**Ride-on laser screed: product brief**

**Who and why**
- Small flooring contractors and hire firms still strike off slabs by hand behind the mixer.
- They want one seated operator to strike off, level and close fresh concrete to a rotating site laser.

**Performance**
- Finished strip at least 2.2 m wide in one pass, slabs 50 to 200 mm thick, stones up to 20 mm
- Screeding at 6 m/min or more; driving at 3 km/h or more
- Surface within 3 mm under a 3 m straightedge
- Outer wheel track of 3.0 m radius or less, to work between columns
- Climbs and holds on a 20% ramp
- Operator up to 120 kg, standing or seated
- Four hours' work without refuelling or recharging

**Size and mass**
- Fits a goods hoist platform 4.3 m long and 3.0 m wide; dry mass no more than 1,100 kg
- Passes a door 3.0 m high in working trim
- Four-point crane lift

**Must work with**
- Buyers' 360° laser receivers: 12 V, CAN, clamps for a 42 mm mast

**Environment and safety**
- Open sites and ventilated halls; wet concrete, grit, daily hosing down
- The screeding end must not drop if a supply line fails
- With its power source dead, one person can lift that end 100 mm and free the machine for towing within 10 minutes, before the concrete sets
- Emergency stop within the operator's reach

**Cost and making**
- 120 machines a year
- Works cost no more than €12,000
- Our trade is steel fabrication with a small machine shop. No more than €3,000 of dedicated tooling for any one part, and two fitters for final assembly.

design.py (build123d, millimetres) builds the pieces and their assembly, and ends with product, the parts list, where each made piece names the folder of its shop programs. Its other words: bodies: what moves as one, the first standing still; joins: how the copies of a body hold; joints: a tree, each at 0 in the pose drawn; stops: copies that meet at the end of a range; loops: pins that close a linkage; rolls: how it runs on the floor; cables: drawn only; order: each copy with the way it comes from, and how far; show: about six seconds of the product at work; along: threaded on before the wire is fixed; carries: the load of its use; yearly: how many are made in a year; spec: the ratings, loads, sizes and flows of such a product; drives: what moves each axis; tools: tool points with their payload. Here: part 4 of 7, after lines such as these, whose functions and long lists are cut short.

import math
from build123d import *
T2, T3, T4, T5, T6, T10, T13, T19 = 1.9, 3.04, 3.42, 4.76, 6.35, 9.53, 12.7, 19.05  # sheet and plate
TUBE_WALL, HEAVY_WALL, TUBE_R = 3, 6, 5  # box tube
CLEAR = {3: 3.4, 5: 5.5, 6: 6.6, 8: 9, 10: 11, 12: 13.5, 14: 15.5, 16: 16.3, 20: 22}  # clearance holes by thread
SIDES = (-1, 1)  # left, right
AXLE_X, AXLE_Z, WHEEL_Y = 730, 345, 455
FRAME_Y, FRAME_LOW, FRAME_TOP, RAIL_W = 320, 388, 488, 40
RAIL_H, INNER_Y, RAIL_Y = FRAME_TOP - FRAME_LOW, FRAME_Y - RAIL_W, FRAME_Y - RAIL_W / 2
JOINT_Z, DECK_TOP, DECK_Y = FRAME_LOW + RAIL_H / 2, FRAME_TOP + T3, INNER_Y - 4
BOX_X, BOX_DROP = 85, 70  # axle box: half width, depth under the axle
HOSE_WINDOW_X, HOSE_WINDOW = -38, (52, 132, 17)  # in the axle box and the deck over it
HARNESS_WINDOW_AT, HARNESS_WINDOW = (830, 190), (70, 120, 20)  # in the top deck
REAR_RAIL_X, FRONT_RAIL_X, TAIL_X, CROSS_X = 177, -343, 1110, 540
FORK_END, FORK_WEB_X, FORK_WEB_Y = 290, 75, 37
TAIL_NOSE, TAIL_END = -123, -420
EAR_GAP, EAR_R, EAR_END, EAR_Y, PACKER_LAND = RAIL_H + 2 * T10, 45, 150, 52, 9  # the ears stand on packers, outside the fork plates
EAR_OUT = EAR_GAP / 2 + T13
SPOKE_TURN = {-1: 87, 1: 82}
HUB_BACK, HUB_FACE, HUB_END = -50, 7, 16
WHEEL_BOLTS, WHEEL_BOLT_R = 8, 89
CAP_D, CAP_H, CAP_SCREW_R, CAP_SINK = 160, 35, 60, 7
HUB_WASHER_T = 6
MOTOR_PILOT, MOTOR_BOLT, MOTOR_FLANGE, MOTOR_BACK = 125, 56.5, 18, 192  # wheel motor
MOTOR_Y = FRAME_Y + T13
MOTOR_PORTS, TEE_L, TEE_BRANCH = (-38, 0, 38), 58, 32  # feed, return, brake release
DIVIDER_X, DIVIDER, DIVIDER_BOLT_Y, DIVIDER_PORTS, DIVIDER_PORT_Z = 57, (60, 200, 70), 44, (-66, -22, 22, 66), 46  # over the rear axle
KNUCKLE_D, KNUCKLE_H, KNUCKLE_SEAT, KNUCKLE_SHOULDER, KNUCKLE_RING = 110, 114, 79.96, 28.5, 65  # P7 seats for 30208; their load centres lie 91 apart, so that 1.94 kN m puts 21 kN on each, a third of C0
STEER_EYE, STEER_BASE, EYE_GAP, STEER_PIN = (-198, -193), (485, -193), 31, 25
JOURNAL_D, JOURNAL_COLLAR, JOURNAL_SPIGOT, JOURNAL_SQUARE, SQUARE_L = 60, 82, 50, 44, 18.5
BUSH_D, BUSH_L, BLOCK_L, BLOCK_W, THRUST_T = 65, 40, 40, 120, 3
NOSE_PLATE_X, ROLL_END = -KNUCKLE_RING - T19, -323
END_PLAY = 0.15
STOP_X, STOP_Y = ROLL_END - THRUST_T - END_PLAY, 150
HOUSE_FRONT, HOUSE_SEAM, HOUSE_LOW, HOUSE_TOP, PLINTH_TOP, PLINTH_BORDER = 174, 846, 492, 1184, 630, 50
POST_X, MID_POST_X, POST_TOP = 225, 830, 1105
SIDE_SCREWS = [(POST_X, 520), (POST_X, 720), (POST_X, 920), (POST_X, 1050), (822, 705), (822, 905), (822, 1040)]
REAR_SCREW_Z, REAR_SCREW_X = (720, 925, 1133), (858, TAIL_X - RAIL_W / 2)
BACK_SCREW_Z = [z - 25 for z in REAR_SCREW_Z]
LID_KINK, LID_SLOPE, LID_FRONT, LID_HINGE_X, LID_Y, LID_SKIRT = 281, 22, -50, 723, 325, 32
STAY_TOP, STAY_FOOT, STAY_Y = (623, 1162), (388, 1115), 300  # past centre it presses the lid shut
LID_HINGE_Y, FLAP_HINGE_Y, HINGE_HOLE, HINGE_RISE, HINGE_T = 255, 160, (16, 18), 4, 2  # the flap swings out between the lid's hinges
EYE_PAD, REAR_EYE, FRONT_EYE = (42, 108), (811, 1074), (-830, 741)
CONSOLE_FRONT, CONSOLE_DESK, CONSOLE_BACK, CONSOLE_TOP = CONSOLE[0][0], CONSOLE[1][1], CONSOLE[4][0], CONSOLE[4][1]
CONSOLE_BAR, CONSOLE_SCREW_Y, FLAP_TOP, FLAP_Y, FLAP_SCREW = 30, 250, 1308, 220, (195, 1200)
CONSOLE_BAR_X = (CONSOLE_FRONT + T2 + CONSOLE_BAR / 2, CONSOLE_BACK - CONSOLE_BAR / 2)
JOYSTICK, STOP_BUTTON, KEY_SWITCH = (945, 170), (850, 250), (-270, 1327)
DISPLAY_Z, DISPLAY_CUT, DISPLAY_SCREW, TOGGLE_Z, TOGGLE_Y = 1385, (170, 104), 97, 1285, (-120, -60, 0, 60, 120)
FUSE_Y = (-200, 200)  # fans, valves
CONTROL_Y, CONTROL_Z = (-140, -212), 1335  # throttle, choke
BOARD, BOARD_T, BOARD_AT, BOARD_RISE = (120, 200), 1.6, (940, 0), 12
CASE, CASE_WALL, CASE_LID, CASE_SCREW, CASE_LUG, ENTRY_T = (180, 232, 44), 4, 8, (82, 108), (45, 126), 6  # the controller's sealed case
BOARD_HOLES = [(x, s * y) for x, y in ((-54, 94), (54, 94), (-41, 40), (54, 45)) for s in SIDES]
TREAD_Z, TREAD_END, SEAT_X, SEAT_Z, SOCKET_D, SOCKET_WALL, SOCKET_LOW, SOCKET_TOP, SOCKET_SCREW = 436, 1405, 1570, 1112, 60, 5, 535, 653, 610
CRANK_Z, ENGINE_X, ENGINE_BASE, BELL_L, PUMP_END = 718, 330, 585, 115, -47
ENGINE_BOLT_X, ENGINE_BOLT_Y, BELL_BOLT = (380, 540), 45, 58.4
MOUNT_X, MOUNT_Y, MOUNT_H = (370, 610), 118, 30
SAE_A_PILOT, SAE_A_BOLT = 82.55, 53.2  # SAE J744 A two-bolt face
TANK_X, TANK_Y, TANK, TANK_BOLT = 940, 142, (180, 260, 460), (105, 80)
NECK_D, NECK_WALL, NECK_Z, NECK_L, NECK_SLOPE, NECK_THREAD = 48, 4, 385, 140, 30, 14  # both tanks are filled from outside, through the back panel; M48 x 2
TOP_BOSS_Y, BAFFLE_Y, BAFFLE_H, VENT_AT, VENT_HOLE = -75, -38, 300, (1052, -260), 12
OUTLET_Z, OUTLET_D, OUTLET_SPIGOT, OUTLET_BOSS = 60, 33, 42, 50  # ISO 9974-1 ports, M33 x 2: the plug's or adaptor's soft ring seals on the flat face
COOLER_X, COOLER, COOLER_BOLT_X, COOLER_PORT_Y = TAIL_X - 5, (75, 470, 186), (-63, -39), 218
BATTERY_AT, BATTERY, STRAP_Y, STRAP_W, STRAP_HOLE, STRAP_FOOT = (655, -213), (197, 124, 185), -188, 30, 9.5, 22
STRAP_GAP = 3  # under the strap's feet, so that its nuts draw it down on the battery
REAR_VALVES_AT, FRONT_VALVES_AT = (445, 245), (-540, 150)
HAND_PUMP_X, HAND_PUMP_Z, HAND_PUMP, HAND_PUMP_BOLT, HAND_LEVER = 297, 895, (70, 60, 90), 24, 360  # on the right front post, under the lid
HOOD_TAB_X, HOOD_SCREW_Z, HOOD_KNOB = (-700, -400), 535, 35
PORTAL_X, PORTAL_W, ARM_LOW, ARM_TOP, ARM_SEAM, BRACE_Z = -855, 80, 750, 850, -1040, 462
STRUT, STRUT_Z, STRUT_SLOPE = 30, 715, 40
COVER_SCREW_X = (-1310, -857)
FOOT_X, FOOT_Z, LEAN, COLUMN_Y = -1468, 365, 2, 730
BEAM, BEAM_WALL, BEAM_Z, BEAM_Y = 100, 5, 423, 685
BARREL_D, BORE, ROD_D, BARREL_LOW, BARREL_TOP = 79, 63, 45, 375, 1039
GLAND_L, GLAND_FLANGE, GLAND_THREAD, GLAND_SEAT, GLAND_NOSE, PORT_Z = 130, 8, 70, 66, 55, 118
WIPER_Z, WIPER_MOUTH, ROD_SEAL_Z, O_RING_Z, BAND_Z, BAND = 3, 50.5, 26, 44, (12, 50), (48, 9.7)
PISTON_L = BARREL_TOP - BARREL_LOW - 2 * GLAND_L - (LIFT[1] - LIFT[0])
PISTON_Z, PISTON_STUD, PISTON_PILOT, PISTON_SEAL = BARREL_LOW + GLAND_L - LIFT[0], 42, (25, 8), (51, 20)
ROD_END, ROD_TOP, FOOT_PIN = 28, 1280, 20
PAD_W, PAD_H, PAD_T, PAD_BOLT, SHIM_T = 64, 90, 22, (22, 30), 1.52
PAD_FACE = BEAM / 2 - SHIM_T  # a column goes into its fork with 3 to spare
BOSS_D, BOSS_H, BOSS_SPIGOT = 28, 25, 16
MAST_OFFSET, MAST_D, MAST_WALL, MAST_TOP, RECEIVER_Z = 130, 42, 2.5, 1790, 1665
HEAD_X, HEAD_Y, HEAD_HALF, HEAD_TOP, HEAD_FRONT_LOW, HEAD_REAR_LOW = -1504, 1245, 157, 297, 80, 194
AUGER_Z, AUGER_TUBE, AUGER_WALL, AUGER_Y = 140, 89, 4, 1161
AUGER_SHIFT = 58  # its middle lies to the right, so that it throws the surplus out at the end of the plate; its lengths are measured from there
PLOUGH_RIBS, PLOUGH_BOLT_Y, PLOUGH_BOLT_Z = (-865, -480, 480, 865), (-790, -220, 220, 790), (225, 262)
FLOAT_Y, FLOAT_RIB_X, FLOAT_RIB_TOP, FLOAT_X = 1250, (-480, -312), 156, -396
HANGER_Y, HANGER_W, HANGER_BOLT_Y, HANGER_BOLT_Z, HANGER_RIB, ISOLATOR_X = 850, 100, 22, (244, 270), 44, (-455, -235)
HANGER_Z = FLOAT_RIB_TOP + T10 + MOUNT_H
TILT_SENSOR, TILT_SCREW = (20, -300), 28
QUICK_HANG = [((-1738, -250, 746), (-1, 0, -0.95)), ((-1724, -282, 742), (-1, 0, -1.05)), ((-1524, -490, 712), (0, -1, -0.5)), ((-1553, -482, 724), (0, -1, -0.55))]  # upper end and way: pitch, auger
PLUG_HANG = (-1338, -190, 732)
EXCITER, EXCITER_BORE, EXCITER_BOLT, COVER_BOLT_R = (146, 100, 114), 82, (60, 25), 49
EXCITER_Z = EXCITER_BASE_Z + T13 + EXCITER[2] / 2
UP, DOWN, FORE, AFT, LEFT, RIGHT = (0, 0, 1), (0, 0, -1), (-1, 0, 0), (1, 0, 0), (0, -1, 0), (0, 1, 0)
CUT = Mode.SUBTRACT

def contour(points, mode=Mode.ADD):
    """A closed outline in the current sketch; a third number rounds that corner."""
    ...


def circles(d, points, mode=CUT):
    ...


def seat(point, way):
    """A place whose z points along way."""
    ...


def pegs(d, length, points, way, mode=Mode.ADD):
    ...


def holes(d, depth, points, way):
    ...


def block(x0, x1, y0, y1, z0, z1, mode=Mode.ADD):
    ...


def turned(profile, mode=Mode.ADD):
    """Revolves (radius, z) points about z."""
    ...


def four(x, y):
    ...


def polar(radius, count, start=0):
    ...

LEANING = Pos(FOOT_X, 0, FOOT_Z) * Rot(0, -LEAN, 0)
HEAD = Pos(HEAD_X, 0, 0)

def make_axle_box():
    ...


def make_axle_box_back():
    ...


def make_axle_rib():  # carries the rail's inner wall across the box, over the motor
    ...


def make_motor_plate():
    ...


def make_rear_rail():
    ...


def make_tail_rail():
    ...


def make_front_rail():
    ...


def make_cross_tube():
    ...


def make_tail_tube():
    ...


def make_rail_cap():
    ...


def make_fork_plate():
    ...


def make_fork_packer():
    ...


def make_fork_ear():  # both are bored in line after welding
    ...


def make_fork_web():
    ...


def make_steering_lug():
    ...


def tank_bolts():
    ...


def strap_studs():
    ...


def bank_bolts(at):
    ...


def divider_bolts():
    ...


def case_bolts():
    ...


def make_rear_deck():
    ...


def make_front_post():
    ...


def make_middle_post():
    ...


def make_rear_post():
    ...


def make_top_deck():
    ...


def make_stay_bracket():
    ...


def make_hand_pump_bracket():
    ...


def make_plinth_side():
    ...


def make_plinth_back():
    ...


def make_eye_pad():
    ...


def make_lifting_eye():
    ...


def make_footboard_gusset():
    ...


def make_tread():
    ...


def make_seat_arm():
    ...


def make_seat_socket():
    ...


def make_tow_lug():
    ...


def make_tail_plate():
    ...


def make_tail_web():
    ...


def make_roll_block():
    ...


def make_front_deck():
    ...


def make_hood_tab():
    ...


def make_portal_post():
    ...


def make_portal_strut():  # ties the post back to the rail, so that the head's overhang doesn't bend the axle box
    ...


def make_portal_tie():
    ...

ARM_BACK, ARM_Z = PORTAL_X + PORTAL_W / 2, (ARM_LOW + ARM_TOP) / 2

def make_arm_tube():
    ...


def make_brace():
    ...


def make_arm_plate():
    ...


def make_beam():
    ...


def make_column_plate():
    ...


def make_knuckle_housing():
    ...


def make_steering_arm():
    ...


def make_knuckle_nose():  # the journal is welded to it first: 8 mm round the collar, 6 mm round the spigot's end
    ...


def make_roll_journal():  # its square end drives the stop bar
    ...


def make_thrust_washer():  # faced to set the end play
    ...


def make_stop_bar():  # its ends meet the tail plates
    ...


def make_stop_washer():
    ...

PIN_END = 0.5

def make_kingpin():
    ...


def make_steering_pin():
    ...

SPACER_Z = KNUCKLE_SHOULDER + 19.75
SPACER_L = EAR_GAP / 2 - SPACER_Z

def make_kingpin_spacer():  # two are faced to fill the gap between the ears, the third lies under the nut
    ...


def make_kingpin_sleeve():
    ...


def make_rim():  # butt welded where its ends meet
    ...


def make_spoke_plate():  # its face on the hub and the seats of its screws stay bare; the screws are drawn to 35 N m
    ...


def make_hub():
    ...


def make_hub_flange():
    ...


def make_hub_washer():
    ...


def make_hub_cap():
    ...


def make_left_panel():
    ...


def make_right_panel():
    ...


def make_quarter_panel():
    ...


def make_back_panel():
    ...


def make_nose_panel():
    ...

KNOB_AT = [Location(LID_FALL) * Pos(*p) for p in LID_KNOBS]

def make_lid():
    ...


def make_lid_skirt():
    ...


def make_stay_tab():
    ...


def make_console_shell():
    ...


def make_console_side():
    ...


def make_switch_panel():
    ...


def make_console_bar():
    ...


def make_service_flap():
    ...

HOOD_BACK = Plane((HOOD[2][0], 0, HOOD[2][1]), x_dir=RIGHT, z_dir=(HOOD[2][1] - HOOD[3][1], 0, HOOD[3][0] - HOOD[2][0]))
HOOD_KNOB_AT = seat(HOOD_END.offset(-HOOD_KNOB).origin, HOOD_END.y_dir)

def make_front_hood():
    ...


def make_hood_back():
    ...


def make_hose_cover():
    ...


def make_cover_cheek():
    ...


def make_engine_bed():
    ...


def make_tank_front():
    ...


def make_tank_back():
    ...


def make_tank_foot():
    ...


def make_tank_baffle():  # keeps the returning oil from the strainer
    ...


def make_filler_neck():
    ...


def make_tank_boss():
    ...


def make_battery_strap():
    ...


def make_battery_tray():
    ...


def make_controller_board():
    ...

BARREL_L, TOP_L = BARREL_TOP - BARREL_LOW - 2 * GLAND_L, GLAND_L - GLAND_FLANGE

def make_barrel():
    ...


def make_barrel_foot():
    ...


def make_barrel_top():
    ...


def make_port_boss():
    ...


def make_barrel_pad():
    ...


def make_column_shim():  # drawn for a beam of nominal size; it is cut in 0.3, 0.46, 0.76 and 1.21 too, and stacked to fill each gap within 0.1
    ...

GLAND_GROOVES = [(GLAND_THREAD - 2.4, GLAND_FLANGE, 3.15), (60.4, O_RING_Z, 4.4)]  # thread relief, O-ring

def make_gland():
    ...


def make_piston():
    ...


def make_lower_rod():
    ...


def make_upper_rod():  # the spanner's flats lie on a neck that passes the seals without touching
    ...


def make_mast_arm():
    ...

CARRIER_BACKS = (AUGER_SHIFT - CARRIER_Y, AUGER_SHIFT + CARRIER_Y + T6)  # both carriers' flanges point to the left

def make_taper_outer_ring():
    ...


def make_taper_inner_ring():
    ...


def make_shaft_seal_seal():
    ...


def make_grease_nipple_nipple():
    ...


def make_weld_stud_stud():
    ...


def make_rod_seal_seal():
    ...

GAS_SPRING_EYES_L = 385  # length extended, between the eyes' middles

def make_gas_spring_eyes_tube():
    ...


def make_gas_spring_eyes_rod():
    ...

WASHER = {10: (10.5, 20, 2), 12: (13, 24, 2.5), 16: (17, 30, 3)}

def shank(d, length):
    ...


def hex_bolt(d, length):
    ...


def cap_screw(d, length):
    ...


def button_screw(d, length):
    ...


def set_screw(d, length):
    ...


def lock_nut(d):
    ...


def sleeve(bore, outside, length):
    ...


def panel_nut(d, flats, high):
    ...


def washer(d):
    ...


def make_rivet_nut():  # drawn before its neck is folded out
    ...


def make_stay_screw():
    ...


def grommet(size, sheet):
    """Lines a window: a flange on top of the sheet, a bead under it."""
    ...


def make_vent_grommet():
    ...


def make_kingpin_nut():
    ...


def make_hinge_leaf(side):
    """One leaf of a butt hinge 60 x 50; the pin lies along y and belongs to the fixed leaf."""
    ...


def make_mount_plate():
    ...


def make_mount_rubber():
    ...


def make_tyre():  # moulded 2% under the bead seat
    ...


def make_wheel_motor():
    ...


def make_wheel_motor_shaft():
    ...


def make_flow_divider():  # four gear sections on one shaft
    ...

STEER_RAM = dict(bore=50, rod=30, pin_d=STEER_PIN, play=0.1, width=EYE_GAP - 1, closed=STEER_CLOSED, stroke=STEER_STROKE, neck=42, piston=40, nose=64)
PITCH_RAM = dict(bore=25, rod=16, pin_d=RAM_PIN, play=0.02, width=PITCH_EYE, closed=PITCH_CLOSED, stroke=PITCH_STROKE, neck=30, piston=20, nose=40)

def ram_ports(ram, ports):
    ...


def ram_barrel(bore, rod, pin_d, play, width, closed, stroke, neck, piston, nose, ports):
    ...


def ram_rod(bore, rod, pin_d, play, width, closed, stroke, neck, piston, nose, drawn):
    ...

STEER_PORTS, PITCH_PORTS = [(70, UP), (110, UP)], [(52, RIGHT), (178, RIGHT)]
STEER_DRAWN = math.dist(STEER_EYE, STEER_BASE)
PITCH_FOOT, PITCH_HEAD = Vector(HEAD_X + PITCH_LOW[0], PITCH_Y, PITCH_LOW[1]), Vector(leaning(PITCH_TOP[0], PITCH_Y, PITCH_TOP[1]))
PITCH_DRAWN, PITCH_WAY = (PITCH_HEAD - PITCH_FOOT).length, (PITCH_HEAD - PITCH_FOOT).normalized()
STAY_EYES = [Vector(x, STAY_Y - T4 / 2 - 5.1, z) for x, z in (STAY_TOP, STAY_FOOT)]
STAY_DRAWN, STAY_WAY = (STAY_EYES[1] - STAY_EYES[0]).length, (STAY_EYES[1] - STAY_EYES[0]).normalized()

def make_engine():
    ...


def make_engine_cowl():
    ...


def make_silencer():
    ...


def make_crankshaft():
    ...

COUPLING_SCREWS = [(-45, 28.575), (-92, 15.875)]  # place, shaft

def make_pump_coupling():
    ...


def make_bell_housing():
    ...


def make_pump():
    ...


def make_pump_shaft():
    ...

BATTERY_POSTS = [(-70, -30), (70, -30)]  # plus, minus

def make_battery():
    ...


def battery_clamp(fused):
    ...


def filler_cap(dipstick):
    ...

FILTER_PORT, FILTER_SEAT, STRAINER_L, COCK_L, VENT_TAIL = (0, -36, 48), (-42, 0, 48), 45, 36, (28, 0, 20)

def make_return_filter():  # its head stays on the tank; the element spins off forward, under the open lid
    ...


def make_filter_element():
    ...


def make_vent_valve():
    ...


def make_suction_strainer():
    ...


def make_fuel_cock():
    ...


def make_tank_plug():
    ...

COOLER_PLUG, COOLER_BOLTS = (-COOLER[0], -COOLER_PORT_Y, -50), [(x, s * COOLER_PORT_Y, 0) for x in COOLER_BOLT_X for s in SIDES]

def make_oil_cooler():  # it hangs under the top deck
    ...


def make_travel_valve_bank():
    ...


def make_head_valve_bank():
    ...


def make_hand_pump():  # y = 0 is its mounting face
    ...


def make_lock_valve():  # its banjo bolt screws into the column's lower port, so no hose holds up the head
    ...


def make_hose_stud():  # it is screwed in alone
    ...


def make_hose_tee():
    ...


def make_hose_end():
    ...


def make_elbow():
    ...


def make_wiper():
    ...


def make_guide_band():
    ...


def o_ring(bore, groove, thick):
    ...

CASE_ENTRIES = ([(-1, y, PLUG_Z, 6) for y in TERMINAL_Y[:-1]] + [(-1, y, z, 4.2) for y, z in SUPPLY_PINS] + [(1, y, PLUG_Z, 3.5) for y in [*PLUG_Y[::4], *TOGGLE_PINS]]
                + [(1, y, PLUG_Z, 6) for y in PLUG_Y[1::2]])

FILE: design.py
def make_controller_case():
    long, wide, high = CASE
    with BuildPart() as case:
        with BuildSketch():
            RectangleRounded(long, wide, 8)
        extrude(amount=high)
        with BuildSketch(Plane.XY.offset(CASE_WALL)):
            RectangleRounded(long - 2 * CASE_WALL, wide - 2 * CASE_WALL, 4)
            circles(14, four(*CASE_SCREW))
        extrude(amount=high, mode=CUT)
        with BuildSketch():
            with Locations(*four(*CASE_LUG)):
                RectangleRounded(22, 24, 4)
            circles(CLEAR[5], four(*CASE_LUG))
        extrude(amount=CASE_WALL)
        pegs(7, BOARD_RISE, [(x, y, 0) for x, y in BOARD_HOLES], UP)
        holes(3, 7, [(x, y, BOARD_RISE) for x, y in BOARD_HOLES], DOWN)
        holes(5, 14, [(x, y, high) for x, y in four(*CASE_SCREW)], DOWN)
        for s in SIDES:
            block(*sorted((s * long / 2, s * (long / 2 + ENTRY_T))), -90, 90, 5, 36)  # split entry frames
        for s, y, z, d in CASE_ENTRIES:
            holes(d + 0.2, ENTRY_T + CASE_WALL, [(s * (long / 2 + ENTRY_T), y, BOARD_RISE + BOARD_T + z)], (-s, 0, 0))
    return case.part


def make_case_lid():  # its gasket lies in a groove of the rim
    with BuildPart() as lid:
        with BuildSketch():
            RectangleRounded(*CASE[:2], 8)
            circles(CLEAR[5], four(*CASE_SCREW))
        extrude(amount=CASE_LID)
        with BuildSketch():
            RectangleRounded(CASE[0] - 32, CASE[1] - 32, 6)
        extrude(amount=CASE_LID - 3, mode=CUT)
    return lid.part


def make_joystick():
    with BuildPart() as stick:
        turned([(0, -45), (20, -45), (20, 0), (36, 0), (36, 6), (30, 24), (16, 36), (6, 40), (6, 62), (0, 62)])
        with Locations((0, 0, 68)):
            Sphere(14)
    return stick.part


def make_stop_button():
    with BuildPart() as button:
        turned([(0, -45), (11, -45), (11, 0), (14.75, 0), (14.75, 11), (10, 11), (10, 20), (20, 22), (20, 32), (12, 39), (0, 39)])
    return button.part


def make_key_switch():
    with BuildPart() as switch:
        turned([(0, -45), (11, -45), (11, 0), (15, 0), (15, 9), (0, 9)])
        block(-1.2, 1.2, -5, 5, 9, 26)
        block(-3, 3, -13, 13, 24, 42)
    return switch.part


def pull_control(knob, out):
    """The panel end of a Bowden cable."""
    with BuildPart() as control:
        turned([(0, -45), (4.5, -45), (4.5, -14), (6, -14), (6, 0), (10, 0), (10, 5), (4, 5), (4, out - 16), (knob / 2, out - 10), (knob / 2, out - 3), (knob / 2 - 4, out), (0, out)])
    return control.part


def make_toggle_switch():
    with BuildPart() as switch:
        block(-14.5, 14.5, -8.75, 8.75, -20, 0)
        turned([(0, 0), (6, 0), (6, 12), (2, 12), (3, 29), (0, 29.5)])
    return switch.part


def make_fuse_holder():
    with BuildPart() as holder:
        turned([(0, -45), (6, -45), (6, 0), (8, 0), (8, 4), (7, 4), (7, 15), (0, 15)])
    return holder.part


def make_display():
    with BuildPart() as display:
        with BuildSketch():
            RectangleRounded(2 * DISPLAY_SCREW + 20, DISPLAY_CUT[1] + 22, 8)
            circles(CLEAR[5], polar(DISPLAY_SCREW, 2))
        extrude(amount=7)
        with BuildSketch():
            RectangleRounded(DISPLAY_CUT[0] - 1, DISPLAY_CUT[1] - 1, 3)
        extrude(amount=-32)
        block(-77, 77, -44, 44, 6, 7, CUT)  # screen
    return display.part


def make_lid_knob():
    with BuildPart() as knob:
        shank(6, 12)
        turned([(0, 0), (9, 0), (7, 6), (14, 11), (12, 16), (0, 18)])
    return knob.part


def make_seat():
    with BuildPart() as shell:
        with BuildSketch(Plane.XZ):
            with BuildLine():
                outer = Spline((85, 0), (150, 28), (181, 90), (232, 240))
                inner = Spline((85, 14), (142, 37), (171, 92), (222, 240))
                Polyline(outer @ 0, (0, 0), (0, 14), inner @ 0)
                Line(outer @ 1, inner @ 1)
            make_face()
        revolve(axis=Axis.Z)
        with BuildSketch(Plane.XZ):
            contour([(-240, 76), (-130, 66, 150), (0, 112, 300), (245, 238), (245, 260), (-240, 260)])
            contour([(75, 92, 3), (245, 104), (245, 178)])
        extrude(amount=240, both=True, mode=CUT)
    return shell.part


def make_seat_post():
    with BuildPart() as column:
        bore = SOCKET_D / 2 - SOCKET_WALL - 0.15
        turned([(0, SOCKET_LOW + 10), (bore, SOCKET_LOW + 10), (bore, SOCKET_TOP), (bore + 2, SOCKET_TOP), (bore + 2, 738), (31, 738), (31, 744), (28, 744), (28, SEAT_Z - 8), (60, SEAT_Z - 4), (60, SEAT_Z), (0, SEAT_Z)])
        with Locations((-112, 0, 764)):
            Torus(96, 9)  # foot ring
        holes(CLEAR[8], SOCKET_D, [(SOCKET_D / 2, 0, SOCKET_SCREW)], FORE)  # drilled through the socket on fitting
    return column.part


# Places
WHEELS = [(end, side) for end in SIDES for side in SIDES]  # front left, front right, rear left, rear right
WHEEL_AT = [Pos(end * AXLE_X, side * WHEEL_Y, AXLE_Z) * Rot(-90 * side, 0, 0) * Rot(0, 0, SPOKE_TURN[end]) for end, side in WHEELS]
MOTOR_AT = [Pos(end * AXLE_X, side * MOTOR_Y, AXLE_Z) * Rot(-90 * side, 0, 0) for end, side in WHEELS]
KNUCKLE, ENGINE = Pos(0, 0, JOINT_Z), Pos(ENGINE_X, 0, CRANK_Z)
FLIP = Rot(180, 0, 0)
BOTH_WAYS = (FLIP, Pos())  # lower, upper
STEER_AT = Pos(*STEER_BASE, JOINT_Z) * Rot(0, 0, 180)
PITCH_AT = Location(Plane(PITCH_FOOT, x_dir=PITCH_WAY, z_dir=LEFT))
RAM_PORT_AT = [STEER_AT * at for at in ram_ports(STEER_RAM, STEER_PORTS)] + [PITCH_AT * at for at in ram_ports(PITCH_RAM, PITCH_PORTS)]
TANK_AT = [Pos(TANK_X, s * TANK_Y, DECK_TOP + T3) for s in SIDES]  # fuel, oil
NECK_AT = [at * Pos(TANK[0] / 2, 0, NECK_Z) * Rot(0, 90 - NECK_SLOPE, 0) for at in TANK_AT]
OUTLET_AT, TANK_TOP_AT, DRAIN_AT = ([at * place for at in TANK_AT] for place in (seat((-TANK[0] / 2, 0, OUTLET_Z), FORE), Pos(0, TOP_BOSS_Y, TANK[2]), FLIP))
COOLER_AT = Pos(COOLER_X, 0, HOUSE_TOP - T3)
STAY_AT = Location(Plane(STAY_EYES[0], x_dir=STAY_WAY, z_dir=LEFT))
HOSE_WINDOW_AT = [Pos(end * AXLE_X + HOSE_WINDOW_X, 0, DECK_TOP) for end in SIDES]
MOUNT_AT = [Pos(x, s * MOUNT_Y, DECK_TOP) for x in MOUNT_X for s in SIDES]
ISOLATOR_AT = [HEAD * Pos(x, s * HANGER_Y, HANGER_Z - MOUNT_H) for s in SIDES for x in ISOLATOR_X]
POST_AT = [Pos(*BATTERY_AT, DECK_TOP + T2 + BATTERY[2]) * Pos(x, y, 2) * Rot(0, 0, 90) for x, y in BATTERY_POSTS]
BANKS = [(Pos(*REAR_VALVES_AT, DECK_TOP), 2), (Pos(*FRONT_VALVES_AT, DECK_TOP), 5)]
DIVIDER_AT, HAND_PUMP_AT = Pos(AXLE_X + DIVIDER_X, 0, DECK_TOP), Pos(HAND_PUMP_X, STAY_Y - T6 / 2, HAND_PUMP_Z)
MOTOR_PORT_AT = [[Location(Plane((end * AXLE_X + x, s * (MOTOR_Y - MOTOR_BACK), AXLE_Z), x_dir=UP, z_dir=(0, -s, 0))) for x in MOTOR_PORTS] for end, s in WHEELS]
TEES = [(wheel, line) for wheel in (0, 2, 3) for line in (1, 2)]  # return and brake lines run on from motor to motor, and end at the front right one
STRAIGHT_ENDS = [(wheel, line) for wheel in range(4) for line in range(3) if (wheel, line) not in TEES]
COLUMN_AT = [LEANING * Pos(0, s * COLUMN_Y, 0) * Rot(0, 0, 90 + 90 * s) for s in SIDES]  # its y points inboard
FOOT_AT, GLAND_AT = ([at * end for at in COLUMN_AT] for end in (Pos(0, 0, BARREL_LOW), Pos(0, 0, BARREL_TOP) * Rot(0, 180, 0)))
COLUMN_PORT_AT = [at * Location(Plane((0, BARREL_D / 2, z), x_dir=DOWN, z_dir=RIGHT)) for at in COLUMN_AT for z in (BARREL_LOW + PORT_Z, BARREL_TOP - PORT_Z)]
LOCK_AT, ELBOW_AT = ([at * Pos(0, 0, BOSS_H) for at in COLUMN_PORT_AT[k::2]] for k in (0, 1))
TEE_AT = [MOTOR_PORT_AT[wheel][line] for wheel, line in TEES]
MAST_AT = [at * Rot(0, 0, 180) * Pos(0, 0, ROD_TOP) for at in COLUMN_AT]  # its y points outboard
RECEIVER_AT = [LEANING * Pos(0, s * (COLUMN_Y + MAST_OFFSET), RECEIVER_Z) for s in SIDES]
AUGER_AT = [HEAD * Pos(0, AUGER_SHIFT, AUGER_Z) * Rot(-90 * s, 0, 0) for s in SIDES]  # its z points to that end
AUGER_FACE = HEAD_Y + T5 + T13
AUGER_MOTOR_AT = AUGER_AT[0] * Pos(0, 0, AUGER_FACE + AUGER_SHIFT)
CARRIER_AT = [HEAD * Pos(0, y, AUGER_Z) * Rot(0, 0, 180) for y in CARRIER_BACKS]
EXCITER_AT = HEAD * Pos(FLOAT_X, 0, EXCITER_Z) * Rot(90, 0, 0)
COVER_AT = [EXCITER_AT * turn * Pos(0, 0, EXCITER[1] / 2) for turn in (Pos(), Rot(0, 180, 0))]
HINGE_AT = [Pos(LID_HINGE_X, s * LID_HINGE_Y, HOUSE_TOP) for s in SIDES] + [Location(Plane((CONSOLE_FRONT, s * FLAP_HINGE_Y, FLAP_TOP), x_dir=UP, z_dir=FORE)) for s in SIDES]
HINGE_SCREW_AT = [at * Pos(x, y, 0) for at in HINGE_AT for x, y in four(*HINGE_HOLE)]
HINGE_SHEET = [T3 if k in (2, 3, 6, 7) else T2 for k in range(16)]
SWITCH_FACE = Location(Plane((CONSOLE_BACK + T2, 0, 0), x_dir=RIGHT, z_dir=AFT))
CASE_AT, BOARD_Z = Pos(*BOARD_AT, HOUSE_TOP), HOUSE_TOP + BOARD_RISE
TILT_AT, SPLITTER_AT = HEAD * Pos(*TILT_SENSOR, HEAD_TOP), LEANING * Pos(0, 0, BEAM_Z + BEAM / 2)
QUICK_AT, SENSOR_PLUG_AT = [seat(*hang) for hang in QUICK_HANG], seat(PLUG_HANG, DOWN)
PLOUGH_AT, HANGER_RIB_AT = HEAD * Pos(HEAD_HALF, 0, 0), [HEAD * Pos(0, s * HANGER_Y + k * HANGER_RIB, 0) for s in SIDES for k in SIDES]
PLOUGH_BOLTS = [(y, z) for y in PLOUGH_BOLT_Y for z in PLOUGH_BOLT_Z]
PANEL_SCREWS = SIDE_SCREWS + [(x, z) for x in REAR_SCREW_X for z in REAR_SCREW_Z]
RIVET_NUTS = [  # the tube, the place
    *[(f"{'Front' if x == POST_X else 'Rear' if x == REAR_SCREW_X[1] else 'Middle'} post-{k}", seat((x, s * (FRAME_Y - T2 * (x == POST_X)), z), (0, s, 0)))
      for k, s in enumerate(SIDES, 1) for x, z in PANEL_SCREWS],
    *[(f"Rear post-{k}", seat((TAIL_X, s * RAIL_Y, z), AFT)) for k, s in enumerate(SIDES, 1) for z in BACK_SCREW_Z],
    *[(f"Console bar-{k}", seat((x, s * CONSOLE_SCREW_Y, HOUSE_TOP), DOWN)) for k, x in enumerate(CONSOLE_BAR_X, 1) for s in SIDES],
    *[("Console bar-1", seat((CONSOLE_FRONT + T2, s * FLAP_SCREW[0], FLAP_SCREW[1]), FORE)) for s in SIDES],
    *[(f"Arm tube-{k}", Pos(x, s * RAIL_Y, ARM_TOP)) for k, s in enumerate(SIDES, 1) for x in COVER_SCREW_X],
]


def across(y, part, x=0, z=0):
    """A copy on each side."""
    return [Pos(x, s * y, z) * part for s in SIDES]


def each(places, part):
    return [at * part for at in places]


def outward(points, y):
    return [seat((x, s * y, z), (0, s, 0)) for s in SIDES for x, z in points]


if __name__ == "__main__":
    m8x16, m10x20, m10x25, m10x30, m6x20 = hex_bolt(8, 16), hex_bolt(10, 20), hex_bolt(10, 25), hex_bolt(10, 30), button_screw(6, 20)
    m5_nut, m6_nut, m8_nut, m10_nut, m12_nut, m16_nut = (lock_nut(d) for d in (5, 6, 8, 10, 12, 16))
    rail_cap, lifting_eye, hose_end, m10_washer = make_rail_cap(), make_lifting_eye(), make_hose_end(), washer(10)
    assembly = Compound(children=[
        *each([Pos(end * AXLE_X, 0, AXLE_Z) for end in SIDES], make_axle_box()),  # Axle box
        *each([Pos(end * AXLE_X + BOX_X, 0, AXLE_Z) for end in SIDES], make_axle_box_back()),  # Axle box back
        *each([Pos(end * AXLE_X, s * (INNER_Y + TUBE_WALL / 2), AXLE_Z) for end, s in WHEELS], make_axle_rib()),  # Axle rib
        *each([Pos(end * AXLE_X, s * (FRAME_Y + T13 / 2), AXLE_Z) for end, s in WHEELS], make_motor_plate()),  # Motor plate
        *across(RAIL_Y, make_rear_rail(), REAR_RAIL_X, JOINT_Z),  # Rear rail
        *across(RAIL_Y, make_tail_rail(), AXLE_X + BOX_X, JOINT_Z),  # Tail rail
        *across(RAIL_Y, make_front_rail(), BOX_X - AXLE_X, JOINT_Z),  # Front rail
        *across(RAIL_Y, rail_cap, REAR_RAIL_X - T3, JOINT_Z),  # Rail cap
        *across(RAIL_Y, rail_cap, FRONT_RAIL_X, JOINT_Z),  # Rail cap
        Pos(CROSS_X + RAIL_W / 2, -INNER_Y, JOINT_Z) * Rot(0, 0, 90) * make_cross_tube(),  # Cross tube-1
        Pos(TAIL_X - RAIL_W / 2, -FRAME_Y, JOINT_Z) * Rot(0, 0, 90) * make_tail_tube(),  # Tail tube-1
        *each([Pos(0, 0, z) for z in (FRAME_LOW, FRAME_TOP - T10)], make_fork_plate()),  # Fork plate
        *each([KNUCKLE * way * Pos(0, 0, RAIL_H / 2) for way in BOTH_WAYS], make_fork_packer()),  # Fork packer
        *each([KNUCKLE * way * Pos(0, 0, EAR_GAP / 2) for way in BOTH_WAYS], make_fork_ear()),  # Fork ear
        *across(FORK_WEB_Y, make_fork_web(), FORK_WEB_X, JOINT_Z),  # Fork web
        *each([Pos(*STEER_BASE, JOINT_Z + s * (EYE_GAP + T10) / 2) for s in SIDES], make_steering_lug()),  # Steering lug
        Pos(0, 0, FRAME_TOP) * make_rear_deck(),  # Rear deck-1
        *across(RAIL_Y - T2, make_front_post(), POST_X, FRAME_TOP),  # Front post
        *across(RAIL_Y, make_middle_post(), MID_POST_X, FRAME_TOP),  # Middle post
        *across(RAIL_Y, make_rear_post(), TAIL_X - RAIL_W / 2, FRAME_TOP),  # Rear post
        Pos(0, 0, HOUSE_TOP - T3) * make_top_deck(),  # Top deck-1
        Pos(STAY_FOOT[0], STAY_Y, STAY_FOOT[1]) * make_stay_bracket(),  # Stay bracket-1
        HAND_PUMP_AT * Pos(0, T6 / 2, 0) * make_hand_pump_bracket(),  # Hand pump bracket-1
        *each([at for _, at in RIVET_NUTS], make_rivet_nut()),  # Rivet nut
        *each(HOSE_WINDOW_AT, grommet(HOSE_WINDOW, T3 + T5)),  # Hose grommet
        *across(HARNESS_WINDOW_AT[1], grommet(HARNESS_WINDOW, T3), HARNESS_WINDOW_AT[0], HOUSE_TOP),  # Harness grommet
        Pos(*VENT_AT, DECK_TOP) * make_vent_grommet(),  # Vent grommet-1
        *across(FRAME_Y + T3 / 2, make_plinth_side()),  # Plinth side
        Pos(TAIL_X, 0, 0) * make_plinth_back(),  # Plinth back-1
        *across(FRAME_Y + T6 / 2, make_eye_pad(), *REAR_EYE),  # Eye pad
        *each([Pos(x, s * y, z) * Rot(0, 0, 90 - 90 * s) for (x, z), y in ((FRONT_EYE, FRAME_Y), (REAR_EYE, FRAME_Y + T6)) for s in SIDES], lifting_eye),  # Lifting eye
        *across(FRAME_Y - TUBE_R - T6 / 2, make_footboard_gusset()),  # Footboard gusset
        Pos(0, 0, TREAD_Z) * make_tread(),  # Tread-1
        *across((SOCKET_D + T10) / 2, make_seat_arm()),  # Seat arm
        Pos(SEAT_X, 0, SOCKET_LOW) * make_seat_socket(),  # Seat socket-1
        Pos(1400, 0, FRAME_LOW + 9) * make_tow_lug(),  # Tow lug-1
        Pos(SEAT_X, 0, 0) * make_seat_post(),  # Seat post-1
        Pos(SEAT_X, 0, SEAT_Z) * make_seat(),  # Seat-1
        seat((SEAT_X + SOCKET_D / 2, 0, SOCKET_SCREW), AFT) * hex_bolt(8, 70),  # Seat bolt-1
        seat((SEAT_X - SOCKET_D / 2, 0, SOCKET_SCREW), FORE) * m8_nut,  # Seat nut-1

        *each([Pos(0, 0, z) for z in (FRAME_LOW, FRAME_TOP - T10)], make_tail_plate()),  # Tail plate
        *each([Location(Plane((x, 0, JOINT_Z), x_dir=RIGHT, z_dir=way)) for x, way in ((TAIL_NOSE - BLOCK_L, AFT), (ROLL_END + BLOCK_L, FORE))], make_roll_block()),  # Roll block
        *across((BLOCK_W + T6) / 2, make_tail_web(), ROLL_END, JOINT_Z),  # Tail web
        Pos(0, 0, FRAME_TOP) * make_front_deck(),  # Front deck-1
        *each([Pos(x, s * (FRAME_Y - T6 / 2), FRAME_TOP) for s in SIDES for x in HOOD_TAB_X], make_hood_tab()),  # Hood tab
        *across(RAIL_Y, make_portal_post(), PORTAL_X, FRAME_LOW),  # Portal post
        *each([Pos(ARM_BACK, s * RAIL_Y, STRUT_Z) * Rot(0, STRUT_SLOPE, 0) for s in SIDES], make_portal_strut()),  # Portal strut
        Pos(PORTAL_X, -INNER_Y, ARM_TOP - RAIL_W / 2 - TUBE_R) * Rot(0, 0, 90) * make_portal_tie(),  # Portal tie-1
        *across(RAIL_Y, make_arm_tube(), ARM_BACK, ARM_Z),  # Arm tube
        *each([Pos(PORTAL_X - PORTAL_W / 2, s * RAIL_Y, BRACE_Z) * Rot(0, 0, 180) * Rot(0, -45, 0) for s in SIDES], make_brace()),  # Brace
        *across(FRAME_Y + T5 / 2, make_arm_plate()),  # Arm plate
        LEANING * Pos(0, 0, BEAM_Z) * make_beam(),  # Beam-1
        *each([at * Rot(0, 0, 180) * Pos(k * (BEAM + T6) / 2, 0, BEAM_Z) for at in COLUMN_AT for k in SIDES], make_column_plate()),  # Column plate

        KNUCKLE * make_knuckle_housing(),  # Knuckle housing-1
        *each([KNUCKLE * Pos(0, 0, s * (EYE_GAP + T10) / 2) for s in SIDES], make_steering_arm()),  # Steering arm
        KNUCKLE * Pos(NOSE_PLATE_X, 0, 0) * make_knuckle_nose(),  # Knuckle nose-1
        Location(Plane((NOSE_PLATE_X, 0, JOINT_Z), x_dir=UP, z_dir=FORE)) * make_roll_journal(),  # Roll journal-1
        *each([KNUCKLE * way * Pos(0, 0, KNUCKLE_SHOULDER) for way in BOTH_WAYS], make_taper_outer_ring()),  # Kingpin bearing cup
        *each([KNUCKLE * way * Pos(0, 0, KNUCKLE_SHOULDER) for way in BOTH_WAYS], make_taper_inner_ring()),  # Kingpin bearing cone
        *each([KNUCKLE * way * Pos(0, 0, KNUCKLE_H / 2) * FLIP for way in BOTH_WAYS], make_shaft_seal_seal()),  # Kingpin seal
        *each([KNUCKLE * way * Pos(0, 0, SPACER_Z) for way in BOTH_WAYS] + [KNUCKLE * Pos(0, 0, EAR_OUT)], make_kingpin_spacer()),  # Kingpin spacer
        KNUCKLE * make_kingpin_sleeve(),  # Kingpin sleeve-1
        KNUCKLE * Pos(0, 0, -EAR_OUT) * make_kingpin(),  # Kingpin-1
        KNUCKLE * Pos(0, 0, EAR_OUT + SPACER_L) * make_kingpin_nut(),  # Kingpin nut-1
        KNUCKLE * seat((0, KNUCKLE_D / 2, 0), RIGHT) * make_grease_nipple_nipple(),  # Grease nipple-1
        *each([seat((x, 0, JOINT_Z), AFT) for x in (TAIL_NOSE - BUSH_L, ROLL_END)], sleeve(JOURNAL_D, BUSH_D, BUSH_L)),  # Roll bush
        *each([seat((x, 0, JOINT_Z), AFT) for x in (TAIL_NOSE + END_PLAY, STOP_X)], make_thrust_washer()),  # Thrust washer
        Pos(STOP_X, 0, JOINT_Z) * make_stop_bar(),  # Stop bar-1
        seat((STOP_X - T19, 0, JOINT_Z), FORE) * make_stop_washer(),  # Stop washer-1
        seat((STOP_X - T19 - T6, 0, JOINT_Z), FORE) * hex_bolt(16, 35),  # Stop bolt-1
        STEER_AT * ram_barrel(**STEER_RAM, ports=STEER_PORTS),  # Steering cylinder-1
        STEER_AT * ram_rod(**STEER_RAM, drawn=STEER_DRAWN),  # Steering cylinder rod-1
        *each([Pos(*p, JOINT_Z + EYE_GAP / 2 + T10) * FLIP for p in (STEER_BASE, STEER_EYE)], make_steering_pin()),  # Steering pin
        *each([Pos(*p, JOINT_Z - EYE_GAP / 2 - T10 - PIN_END) * FLIP for p in (STEER_BASE, STEER_EYE)], washer(16)),  # Steering pin washer
        *each([Pos(*p, JOINT_Z - EYE_GAP / 2 - T10 - PIN_END - WASHER[16][2]) * FLIP for p in (STEER_BASE, STEER_EYE)], m16_nut),  # Steering pin nut

        *each(MOTOR_AT, make_wheel_motor()),  # Wheel motor
        *each(WHEEL_AT, make_wheel_motor_shaft()),  # Wheel motor shaft
        *each([at * Pos(x, y, MOTOR_FLANGE) for at in MOTOR_AT for x, y in four(MOTOR_BOLT, MOTOR_BOLT)], cap_screw(12, 30)),  # Wheel motor screw
        *each(WHEEL_AT, make_hub()),  # Hub
        *each([at * Pos(0, 0, HUB_FACE) for at in WHEEL_AT], make_hub_flange()),  # Hub flange
        *each([at * Pos(0, 0, HUB_END) for at in WHEEL_AT], make_hub_washer()),  # Hub washer
        *each([at * Pos(0, 0, HUB_END + HUB_WASHER_T) for at in WHEEL_AT], hex_bolt(12, 30)),  # Hub bolt
        *each([at * Pos(0, 0, HUB_FACE) for at in WHEEL_AT], make_spoke_plate()),  # Spoke plate
        *each(WHEEL_AT, make_rim()),  # Rim
        *each([at * Rot(0, 0, -SPOKE_TURN[end]) for at, (end, _) in zip(WHEEL_AT, WHEELS)], make_tyre()),  # Tyre
        *each([at * Pos(x, y, HUB_FACE + T13) for at in WHEEL_AT for x, y in polar(WHEEL_BOLT_R, WHEEL_BOLTS)], cap_screw(10, 25)),  # Wheel screw
        *each([at * Pos(0, 0, HUB_FACE + T13) for at in WHEEL_AT], make_hub_cap()),  # Hub cap
        *each([at * Pos(x, y, HUB_FACE + T13 + CAP_H - CAP_SINK) for at in WHEEL_AT for x, y in polar(CAP_SCREW_R, 2)], cap_screw(6, 50)),  # Hub cap screw
        *each([MOTOR_PORT_AT[wheel][line] for wheel, line in STRAIGHT_ENDS], hose_end),  # Hose end
        *each(TEE_AT + ELBOW_AT, make_hose_stud()),  # Hose stud
        *each(TEE_AT, make_hose_tee()),  # Hose tee
        DIVIDER_AT * make_flow_divider(),  # Flow divider-1
        *each([Pos(*p, FRAME_TOP - T5) * FLIP for p in divider_bolts()], hex_bolt(8, 20)),  # Divider bolt

        *each([at * end for at in MOUNT_AT for end in (Pos(), Pos(0, 0, MOUNT_H) * FLIP)], make_mount_plate()),  # Mount plate
        *each([at * end for at in ISOLATOR_AT for end in (Pos(), Pos(0, 0, MOUNT_H) * FLIP)], make_mount_plate()),  # Isolator plate
        *each(MOUNT_AT, make_mount_rubber()),  # Mount rubber
        *each(ISOLATOR_AT, make_mount_rubber()),  # Isolator rubber
        *each([at * Pos(0, 0, -T3) * FLIP for at in MOUNT_AT] + [at * Pos(0, 0, MOUNT_H + T5) for at in MOUNT_AT], m10_nut),  # Mount nut
        *each([at * Pos(0, 0, MOUNT_H + T6) for at in ISOLATOR_AT] + [at * Pos(0, 0, -T10) * FLIP for at in ISOLATOR_AT], m10_nut),  # Mount nut
        Pos(0, 0, ENGINE_BASE) * make_engine_bed(),  # Engine bed-1
        ENGINE * make_engine(),  # Engine-1
        ENGINE * make_engine_cowl(),  # Engine cowl-1
        ENGINE * make_silencer(),  # Silencer-1
        ENGINE * make_crankshaft(),  # Crankshaft-1
        *each([seat((x, s * ENGINE_BOLT_Y, ENGINE_BASE - T5), DOWN) for x in ENGINE_BOLT_X for s in SIDES], m10x25),  # Engine bolt
        ENGINE * make_pump_coupling(),  # Pump coupling-1
        *each([ENGINE * seat((x, d / 2 + 16, 0), RIGHT) for x, d in COUPLING_SCREWS], set_screw(8, 16)),  # Coupling set screw
        ENGINE * make_bell_housing(),  # Bell housing-1
        *each([ENGINE * seat((-12, y, z), FORE) for y, z in four(BELL_BOLT, BELL_BOLT)], m10x30),  # Bell housing bolt
        ENGINE * make_pump(),  # Pump-1
        ENGINE * make_pump_shaft(),  # Pump shaft-1
        *each([ENGINE * seat((-BELL_L - 12, s * SAE_A_BOLT, 0), FORE) for s in SIDES], cap_screw(10, 25)),  # Pump screw
        *each(TANK_AT, make_tank_front()),  # Tank front
        *each(TANK_AT, make_tank_back()),  # Tank back
        *each([at * Pos(0, 0, -T3) for at in TANK_AT], make_tank_foot()),  # Tank foot
        *each(NECK_AT, make_filler_neck()),  # Filler neck

        TANK_AT[1] * Pos(0, BAFFLE_Y, 0) * make_tank_baffle(),  # Tank baffle-1
        NECK_AT[0] * Pos(0, 0, NECK_L) * filler_cap(0),  # Filler cap-1
        NECK_AT[1] * Pos(0, 0, NECK_L) * filler_cap(260),  # Oil cap-1
        *each(OUTLET_AT + TANK_TOP_AT + DRAIN_AT, make_tank_boss()),  # Tank boss
        OUTLET_AT[0] * Pos(0, 0, BOSS_H) * make_fuel_cock(),  # Fuel cock-1
        OUTLET_AT[1] * Pos(0, 0, BOSS_H) * make_suction_strainer(),  # Suction strainer-1
        *each([at * Pos(0, 0, BOSS_H) for at in DRAIN_AT], make_tank_plug()),  # Tank plug
        TANK_TOP_AT[0] * Pos(0, 0, BOSS_H) * make_vent_valve(),  # Vent valve-1
        TANK_TOP_AT[1] * Pos(0, 0, BOSS_H) * make_return_filter(),  # Return filter-1
        TANK_TOP_AT[1] * Pos(0, 0, BOSS_H) * panel_nut(OUTLET_D, 41, 10),  # Filter lock nut-1
        TANK_TOP_AT[1] * Pos(0, 0, BOSS_H) * seat(FILTER_SEAT, FORE) * make_filter_element(),  # Filter element-1
        COOLER_AT * make_oil_cooler(),  # Oil cooler-1
        *each([COOLER_AT * Pos(x, y, T3) for x, y, _ in COOLER_BOLTS], m8x16),  # Cooler bolt
        *each([Pos(*p, DECK_TOP + T3) for p in tank_bolts()], hex_bolt(8, 20)),  # Deck bolt
        *each([Pos(*p, FRAME_TOP) * FLIP for p in tank_bolts()] + [Pos(*p, DECK_TOP + 2 * T2 + STRAP_GAP) for p in strap_studs()], m8_nut),  # Deck nut
        *each([Pos(*p, DECK_TOP + T2) for p in strap_studs()], make_weld_stud_stud()),  # Battery stud
        Pos(*BATTERY_AT, DECK_TOP) * make_battery_tray(),  # Battery tray-1
        Pos(*BATTERY_AT, DECK_TOP + T2) * make_battery(),  # Battery-1
        Pos(BATTERY_AT[0], STRAP_Y, DECK_TOP + T2 + STRAP_GAP) * make_battery_strap(),  # Battery strap-1
        POST_AT[0] * battery_clamp(True),  # Plus clamp-1
        POST_AT[1] * battery_clamp(False),  # Minus clamp-1
        BANKS[0][0] * make_travel_valve_bank(),  # Travel valve bank-1
        BANKS[1][0] * make_head_valve_bank(),  # Head valve bank-1
        *each([Pos(*p, FRAME_TOP) * FLIP for p in bank_bolts(REAR_VALVES_AT) + bank_bolts(FRONT_VALVES_AT)], m8x16),  # Manifold bolt
        HAND_PUMP_AT * make_hand_pump(),  # Hand pump-1
        *each([HAND_PUMP_AT * seat((s * HAND_PUMP_BOLT, T6, 0), RIGHT) for s in SIDES], hex_bolt(8, 20)),  # Hand pump bolt

        Pos() * make_nose_panel(),  # Nose panel-1
        Pos(0, -FRAME_Y - T2 / 2, 0) * make_left_panel(),  # Left panel-1
        Pos(0, FRAME_Y + T2 / 2, 0) * make_right_panel(),  # Right panel-1
        *across(FRAME_Y + T2 / 2, make_quarter_panel()),  # Quarter panel
        Pos(TAIL_X, 0, 0) * make_back_panel(),  # Back panel-1
        *each(outward(PANEL_SCREWS, FRAME_Y + T2), m6x20),  # Panel screw
        *each([seat((TAIL_X + T2, s * RAIL_Y, z), AFT) for s in SIDES for z in BACK_SCREW_Z], m6x20),  # Panel screw
        Pos() * make_lid(),  # Lid-1
        Pos() * make_lid_skirt(),  # Lid skirt-1
        *each([*KNOB_AT, HOOD_KNOB_AT], make_lid_knob()),  # Lid knob
        *each([at * Pos(0, 0, -T2) * FLIP for at in (*KNOB_AT, HOOD_KNOB_AT)], m6_nut),  # Lid knob nut
        Pos(STAY_TOP[0], STAY_Y, STAY_TOP[1]) * make_stay_tab(),  # Stay tab-1
        STAY_AT * make_gas_spring_eyes_tube(),  # Lid stay-1
        STAY_AT * Pos(STAY_DRAWN - GAS_SPRING_EYES_L, 0, 0) * make_gas_spring_eyes_rod(),  # Lid stay rod-1
        *each([seat((x, STAY_Y - T4 / 2, z), LEFT) for x, z in (STAY_TOP, STAY_FOOT)], make_stay_screw()),  # Stay screw
        *each([seat((x, STAY_Y + T4 / 2, z), RIGHT) for x, z in (STAY_TOP, STAY_FOOT)], m6_nut),  # Stay nut
        *each(HINGE_AT, make_hinge_leaf(1)),  # Hinge fixed leaf
        *each(HINGE_AT, make_hinge_leaf(-1)),  # Hinge moving leaf
        *each([at * Pos(0, 0, HINGE_T) for at in HINGE_SCREW_AT], button_screw(5, 12)),  # Hinge screw
        *each([at * Pos(0, 0, -t) * FLIP for at, t in zip(HINGE_SCREW_AT, HINGE_SHEET)], m5_nut),  # Hinge nut
        Pos() * make_console_shell(),  # Console shell-1
        *across(FRAME_Y + T2 / 2, make_console_side()),  # Console side
        Pos(CONSOLE_BACK, 0, 0) * make_switch_panel(),  # Switch panel-1
        *each([Pos(x, 0, HOUSE_TOP + CONSOLE_BAR / 2) for x in CONSOLE_BAR_X], make_console_bar()),  # Console bar
        Pos(CONSOLE_FRONT, 0, 0) * make_service_flap(),  # Service flap-1
        *each([seat((CONSOLE_FRONT, s * FLAP_SCREW[0], FLAP_SCREW[1]), FORE) for s in SIDES], m6x20),  # Flap screw
        *each([seat((x, s * CONSOLE_SCREW_Y, HOUSE_TOP - T3), DOWN) for x in CONSOLE_BAR_X for s in SIDES], hex_bolt(6, 20)),  # Console bolt
        *across(JOYSTICK[1], make_joystick(), JOYSTICK[0], CONSOLE_DESK),  # Joystick
        *each([Pos(JOYSTICK[0], s * JOYSTICK[1], CONSOLE_DESK - T2) * FLIP for s in SIDES], panel_nut(40, 46, 5)),  # Joystick nut
        Pos(*STOP_BUTTON, CONSOLE_DESK) * make_stop_button(),  # Stop button-1
        SWITCH_FACE * Pos(*KEY_SWITCH) * make_key_switch(),  # Key switch-1
        *each([Pos(*STOP_BUTTON, CONSOLE_DESK - T2) * FLIP, SWITCH_FACE * Pos(*KEY_SWITCH, -T2) * FLIP], panel_nut(22, 27, 6)),  # Switch nut
        *each([SWITCH_FACE * Pos(y, TOGGLE_Z, -T2) * Rot(0, 0, 90) for y in TOGGLE_Y], make_toggle_switch()),  # Toggle switch
        *each([SWITCH_FACE * Pos(y, TOGGLE_Z) for y in TOGGLE_Y], panel_nut(12, 15, 3)),  # Toggle nut
        *each([SWITCH_FACE * Pos(y, TOGGLE_Z) for y in FUSE_Y], make_fuse_holder()),  # Fuse holder
        *each([SWITCH_FACE * Pos(y, TOGGLE_Z, -T2) * FLIP for y in FUSE_Y], panel_nut(12, 15, 3)),  # Fuse holder nut
        SWITCH_FACE * Pos(CONTROL_Y[0], CONTROL_Z) * pull_control(38, 45),  # Throttle control-1
        SWITCH_FACE * Pos(CONTROL_Y[1], CONTROL_Z) * pull_control(26, 28),  # Choke control-1
        *each([SWITCH_FACE * Pos(y, CONTROL_Z, -T2) * FLIP for y in CONTROL_Y], panel_nut(12, 15, 3)),  # Control nut
        SWITCH_FACE * Pos(0, DISPLAY_Z) * make_display(),  # Display-1
        *each([SWITCH_FACE * Pos(s * DISPLAY_SCREW, DISPLAY_Z, 7) for s in SIDES], button_screw(5, 16)),  # Display screw
        *each([SWITCH_FACE * Pos(s * DISPLAY_SCREW, DISPLAY_Z, -T2) * FLIP for s in SIDES], m5_nut),  # Display nut
        CASE_AT * make_controller_case(),  # Controller case-1
        CASE_AT * Pos(0, 0, CASE[2]) * make_case_lid(),  # Case lid-1
        *each([CASE_AT * Pos(x, y, CASE[2] + CASE_LID) for x, y in four(*CASE_SCREW)], button_screw(5, 16)),  # Case screw
        *each([Pos(*p, HOUSE_TOP + CASE_WALL) for p in case_bolts()], button_screw(5, 16)),  # Case screw
        *each([Pos(*p, HOUSE_TOP - T3) * FLIP for p in case_bolts()], m5_nut),  # Case nut
        Pos(*BOARD_AT, BOARD_Z) * make_controller_board(),  # Controller board-1
        *each([Pos(*BOARD_AT, BOARD_Z + BOARD_T) * Pos(x, y) for x, y in BOARD_HOLES], button_screw(3, 6)),  # Board screw
        Pos() * make_front_hood(),  # Front hood-1
        Location(HOOD_BACK.offset(-T2)) * make_hood_back(),  # Hood back-1
        *each(outward([(x, HOOD_SCREW_Z) for x in HOOD_TAB_X], FRAME_Y + T2), button_screw(6, 12)),  # Hood screw
        Pos() * make_hose_cover(),  # Hose cover-1
        *across(FRAME_Y - TUBE_R + T2 / 2, make_cover_cheek()),  # Cover cheek
        *each([Pos(x, s * RAIL_Y, ARM_TOP + T2) for x in COVER_SCREW_X for s in SIDES], m6x20),  # Cover screw

        *each(FOOT_AT, make_barrel_foot()),  # Barrel foot
        *each([at * Pos(0, 0, GLAND_L) for at in FOOT_AT], make_barrel()),  # Barrel
        *each([at * Pos(0, 0, GLAND_L + BARREL_L) for at in FOOT_AT], make_barrel_top()),  # Barrel top
        *each(COLUMN_PORT_AT, make_port_boss()),  # Port boss
        *each([at * Rot(0, 0, turn) * Pos(0, 0, BEAM_Z) for at in COLUMN_AT for turn in (0, 180)], make_barrel_pad()),  # Barrel pad
        *each([at * Pos(k * (PAD_FACE + SHIM_T / 2), 0, BEAM_Z) for at in COLUMN_AT for k in SIDES], make_column_shim()),  # Column shim
        *each([LEANING * seat((k * (BEAM / 2 + T6), s * COLUMN_Y + y, BEAM_Z + z), (k, 0, 0)) for s in SIDES for k in SIDES for y, z in four(*PAD_BOLT)], m10x20),  # Column bolt
        *each(GLAND_AT, make_gland()),  # Gland
        *each([at * Pos(0, 0, z) for at in FOOT_AT for z in BAND_Z], make_guide_band()),  # Guide band
        *each([at * Pos(0, 0, WIPER_Z) for at in FOOT_AT + GLAND_AT], make_wiper()),  # Wiper
        *each([at * Pos(0, 0, ROD_SEAL_Z + 0.25) for at in FOOT_AT + GLAND_AT], make_rod_seal_seal()),  # Rod seal
        *each([at * Pos(0, 0, O_RING_Z + GLAND_GROOVES[1][2] / 2) for at in GLAND_AT], o_ring(GLAND_SEAT, GLAND_GROOVES[1][0], 3.5)),  # Gland O-ring
        *each(ELBOW_AT, make_elbow()),  # Elbow
        *each(LOCK_AT, make_lock_valve()),  # Lock valve
        *each([at * Pos(0, 0, PISTON_Z + PISTON_L / 2) for at in COLUMN_AT], make_piston()),  # Piston
        *each([at * Pos(0, 0, PISTON_Z + (PISTON_L - PISTON_SEAL[1]) / 2) for at in COLUMN_AT], sleeve(PISTON_SEAL[0] - 1.2, BORE + 1.2, PISTON_SEAL[1])),  # Piston seal
        *each(COLUMN_AT, make_lower_rod()),  # Lower rod
        *each([at * Pos(0, 0, PISTON_Z + PISTON_L) for at in COLUMN_AT], make_upper_rod()),  # Upper rod
        *each(MAST_AT, make_mast_arm()),  # Mast arm
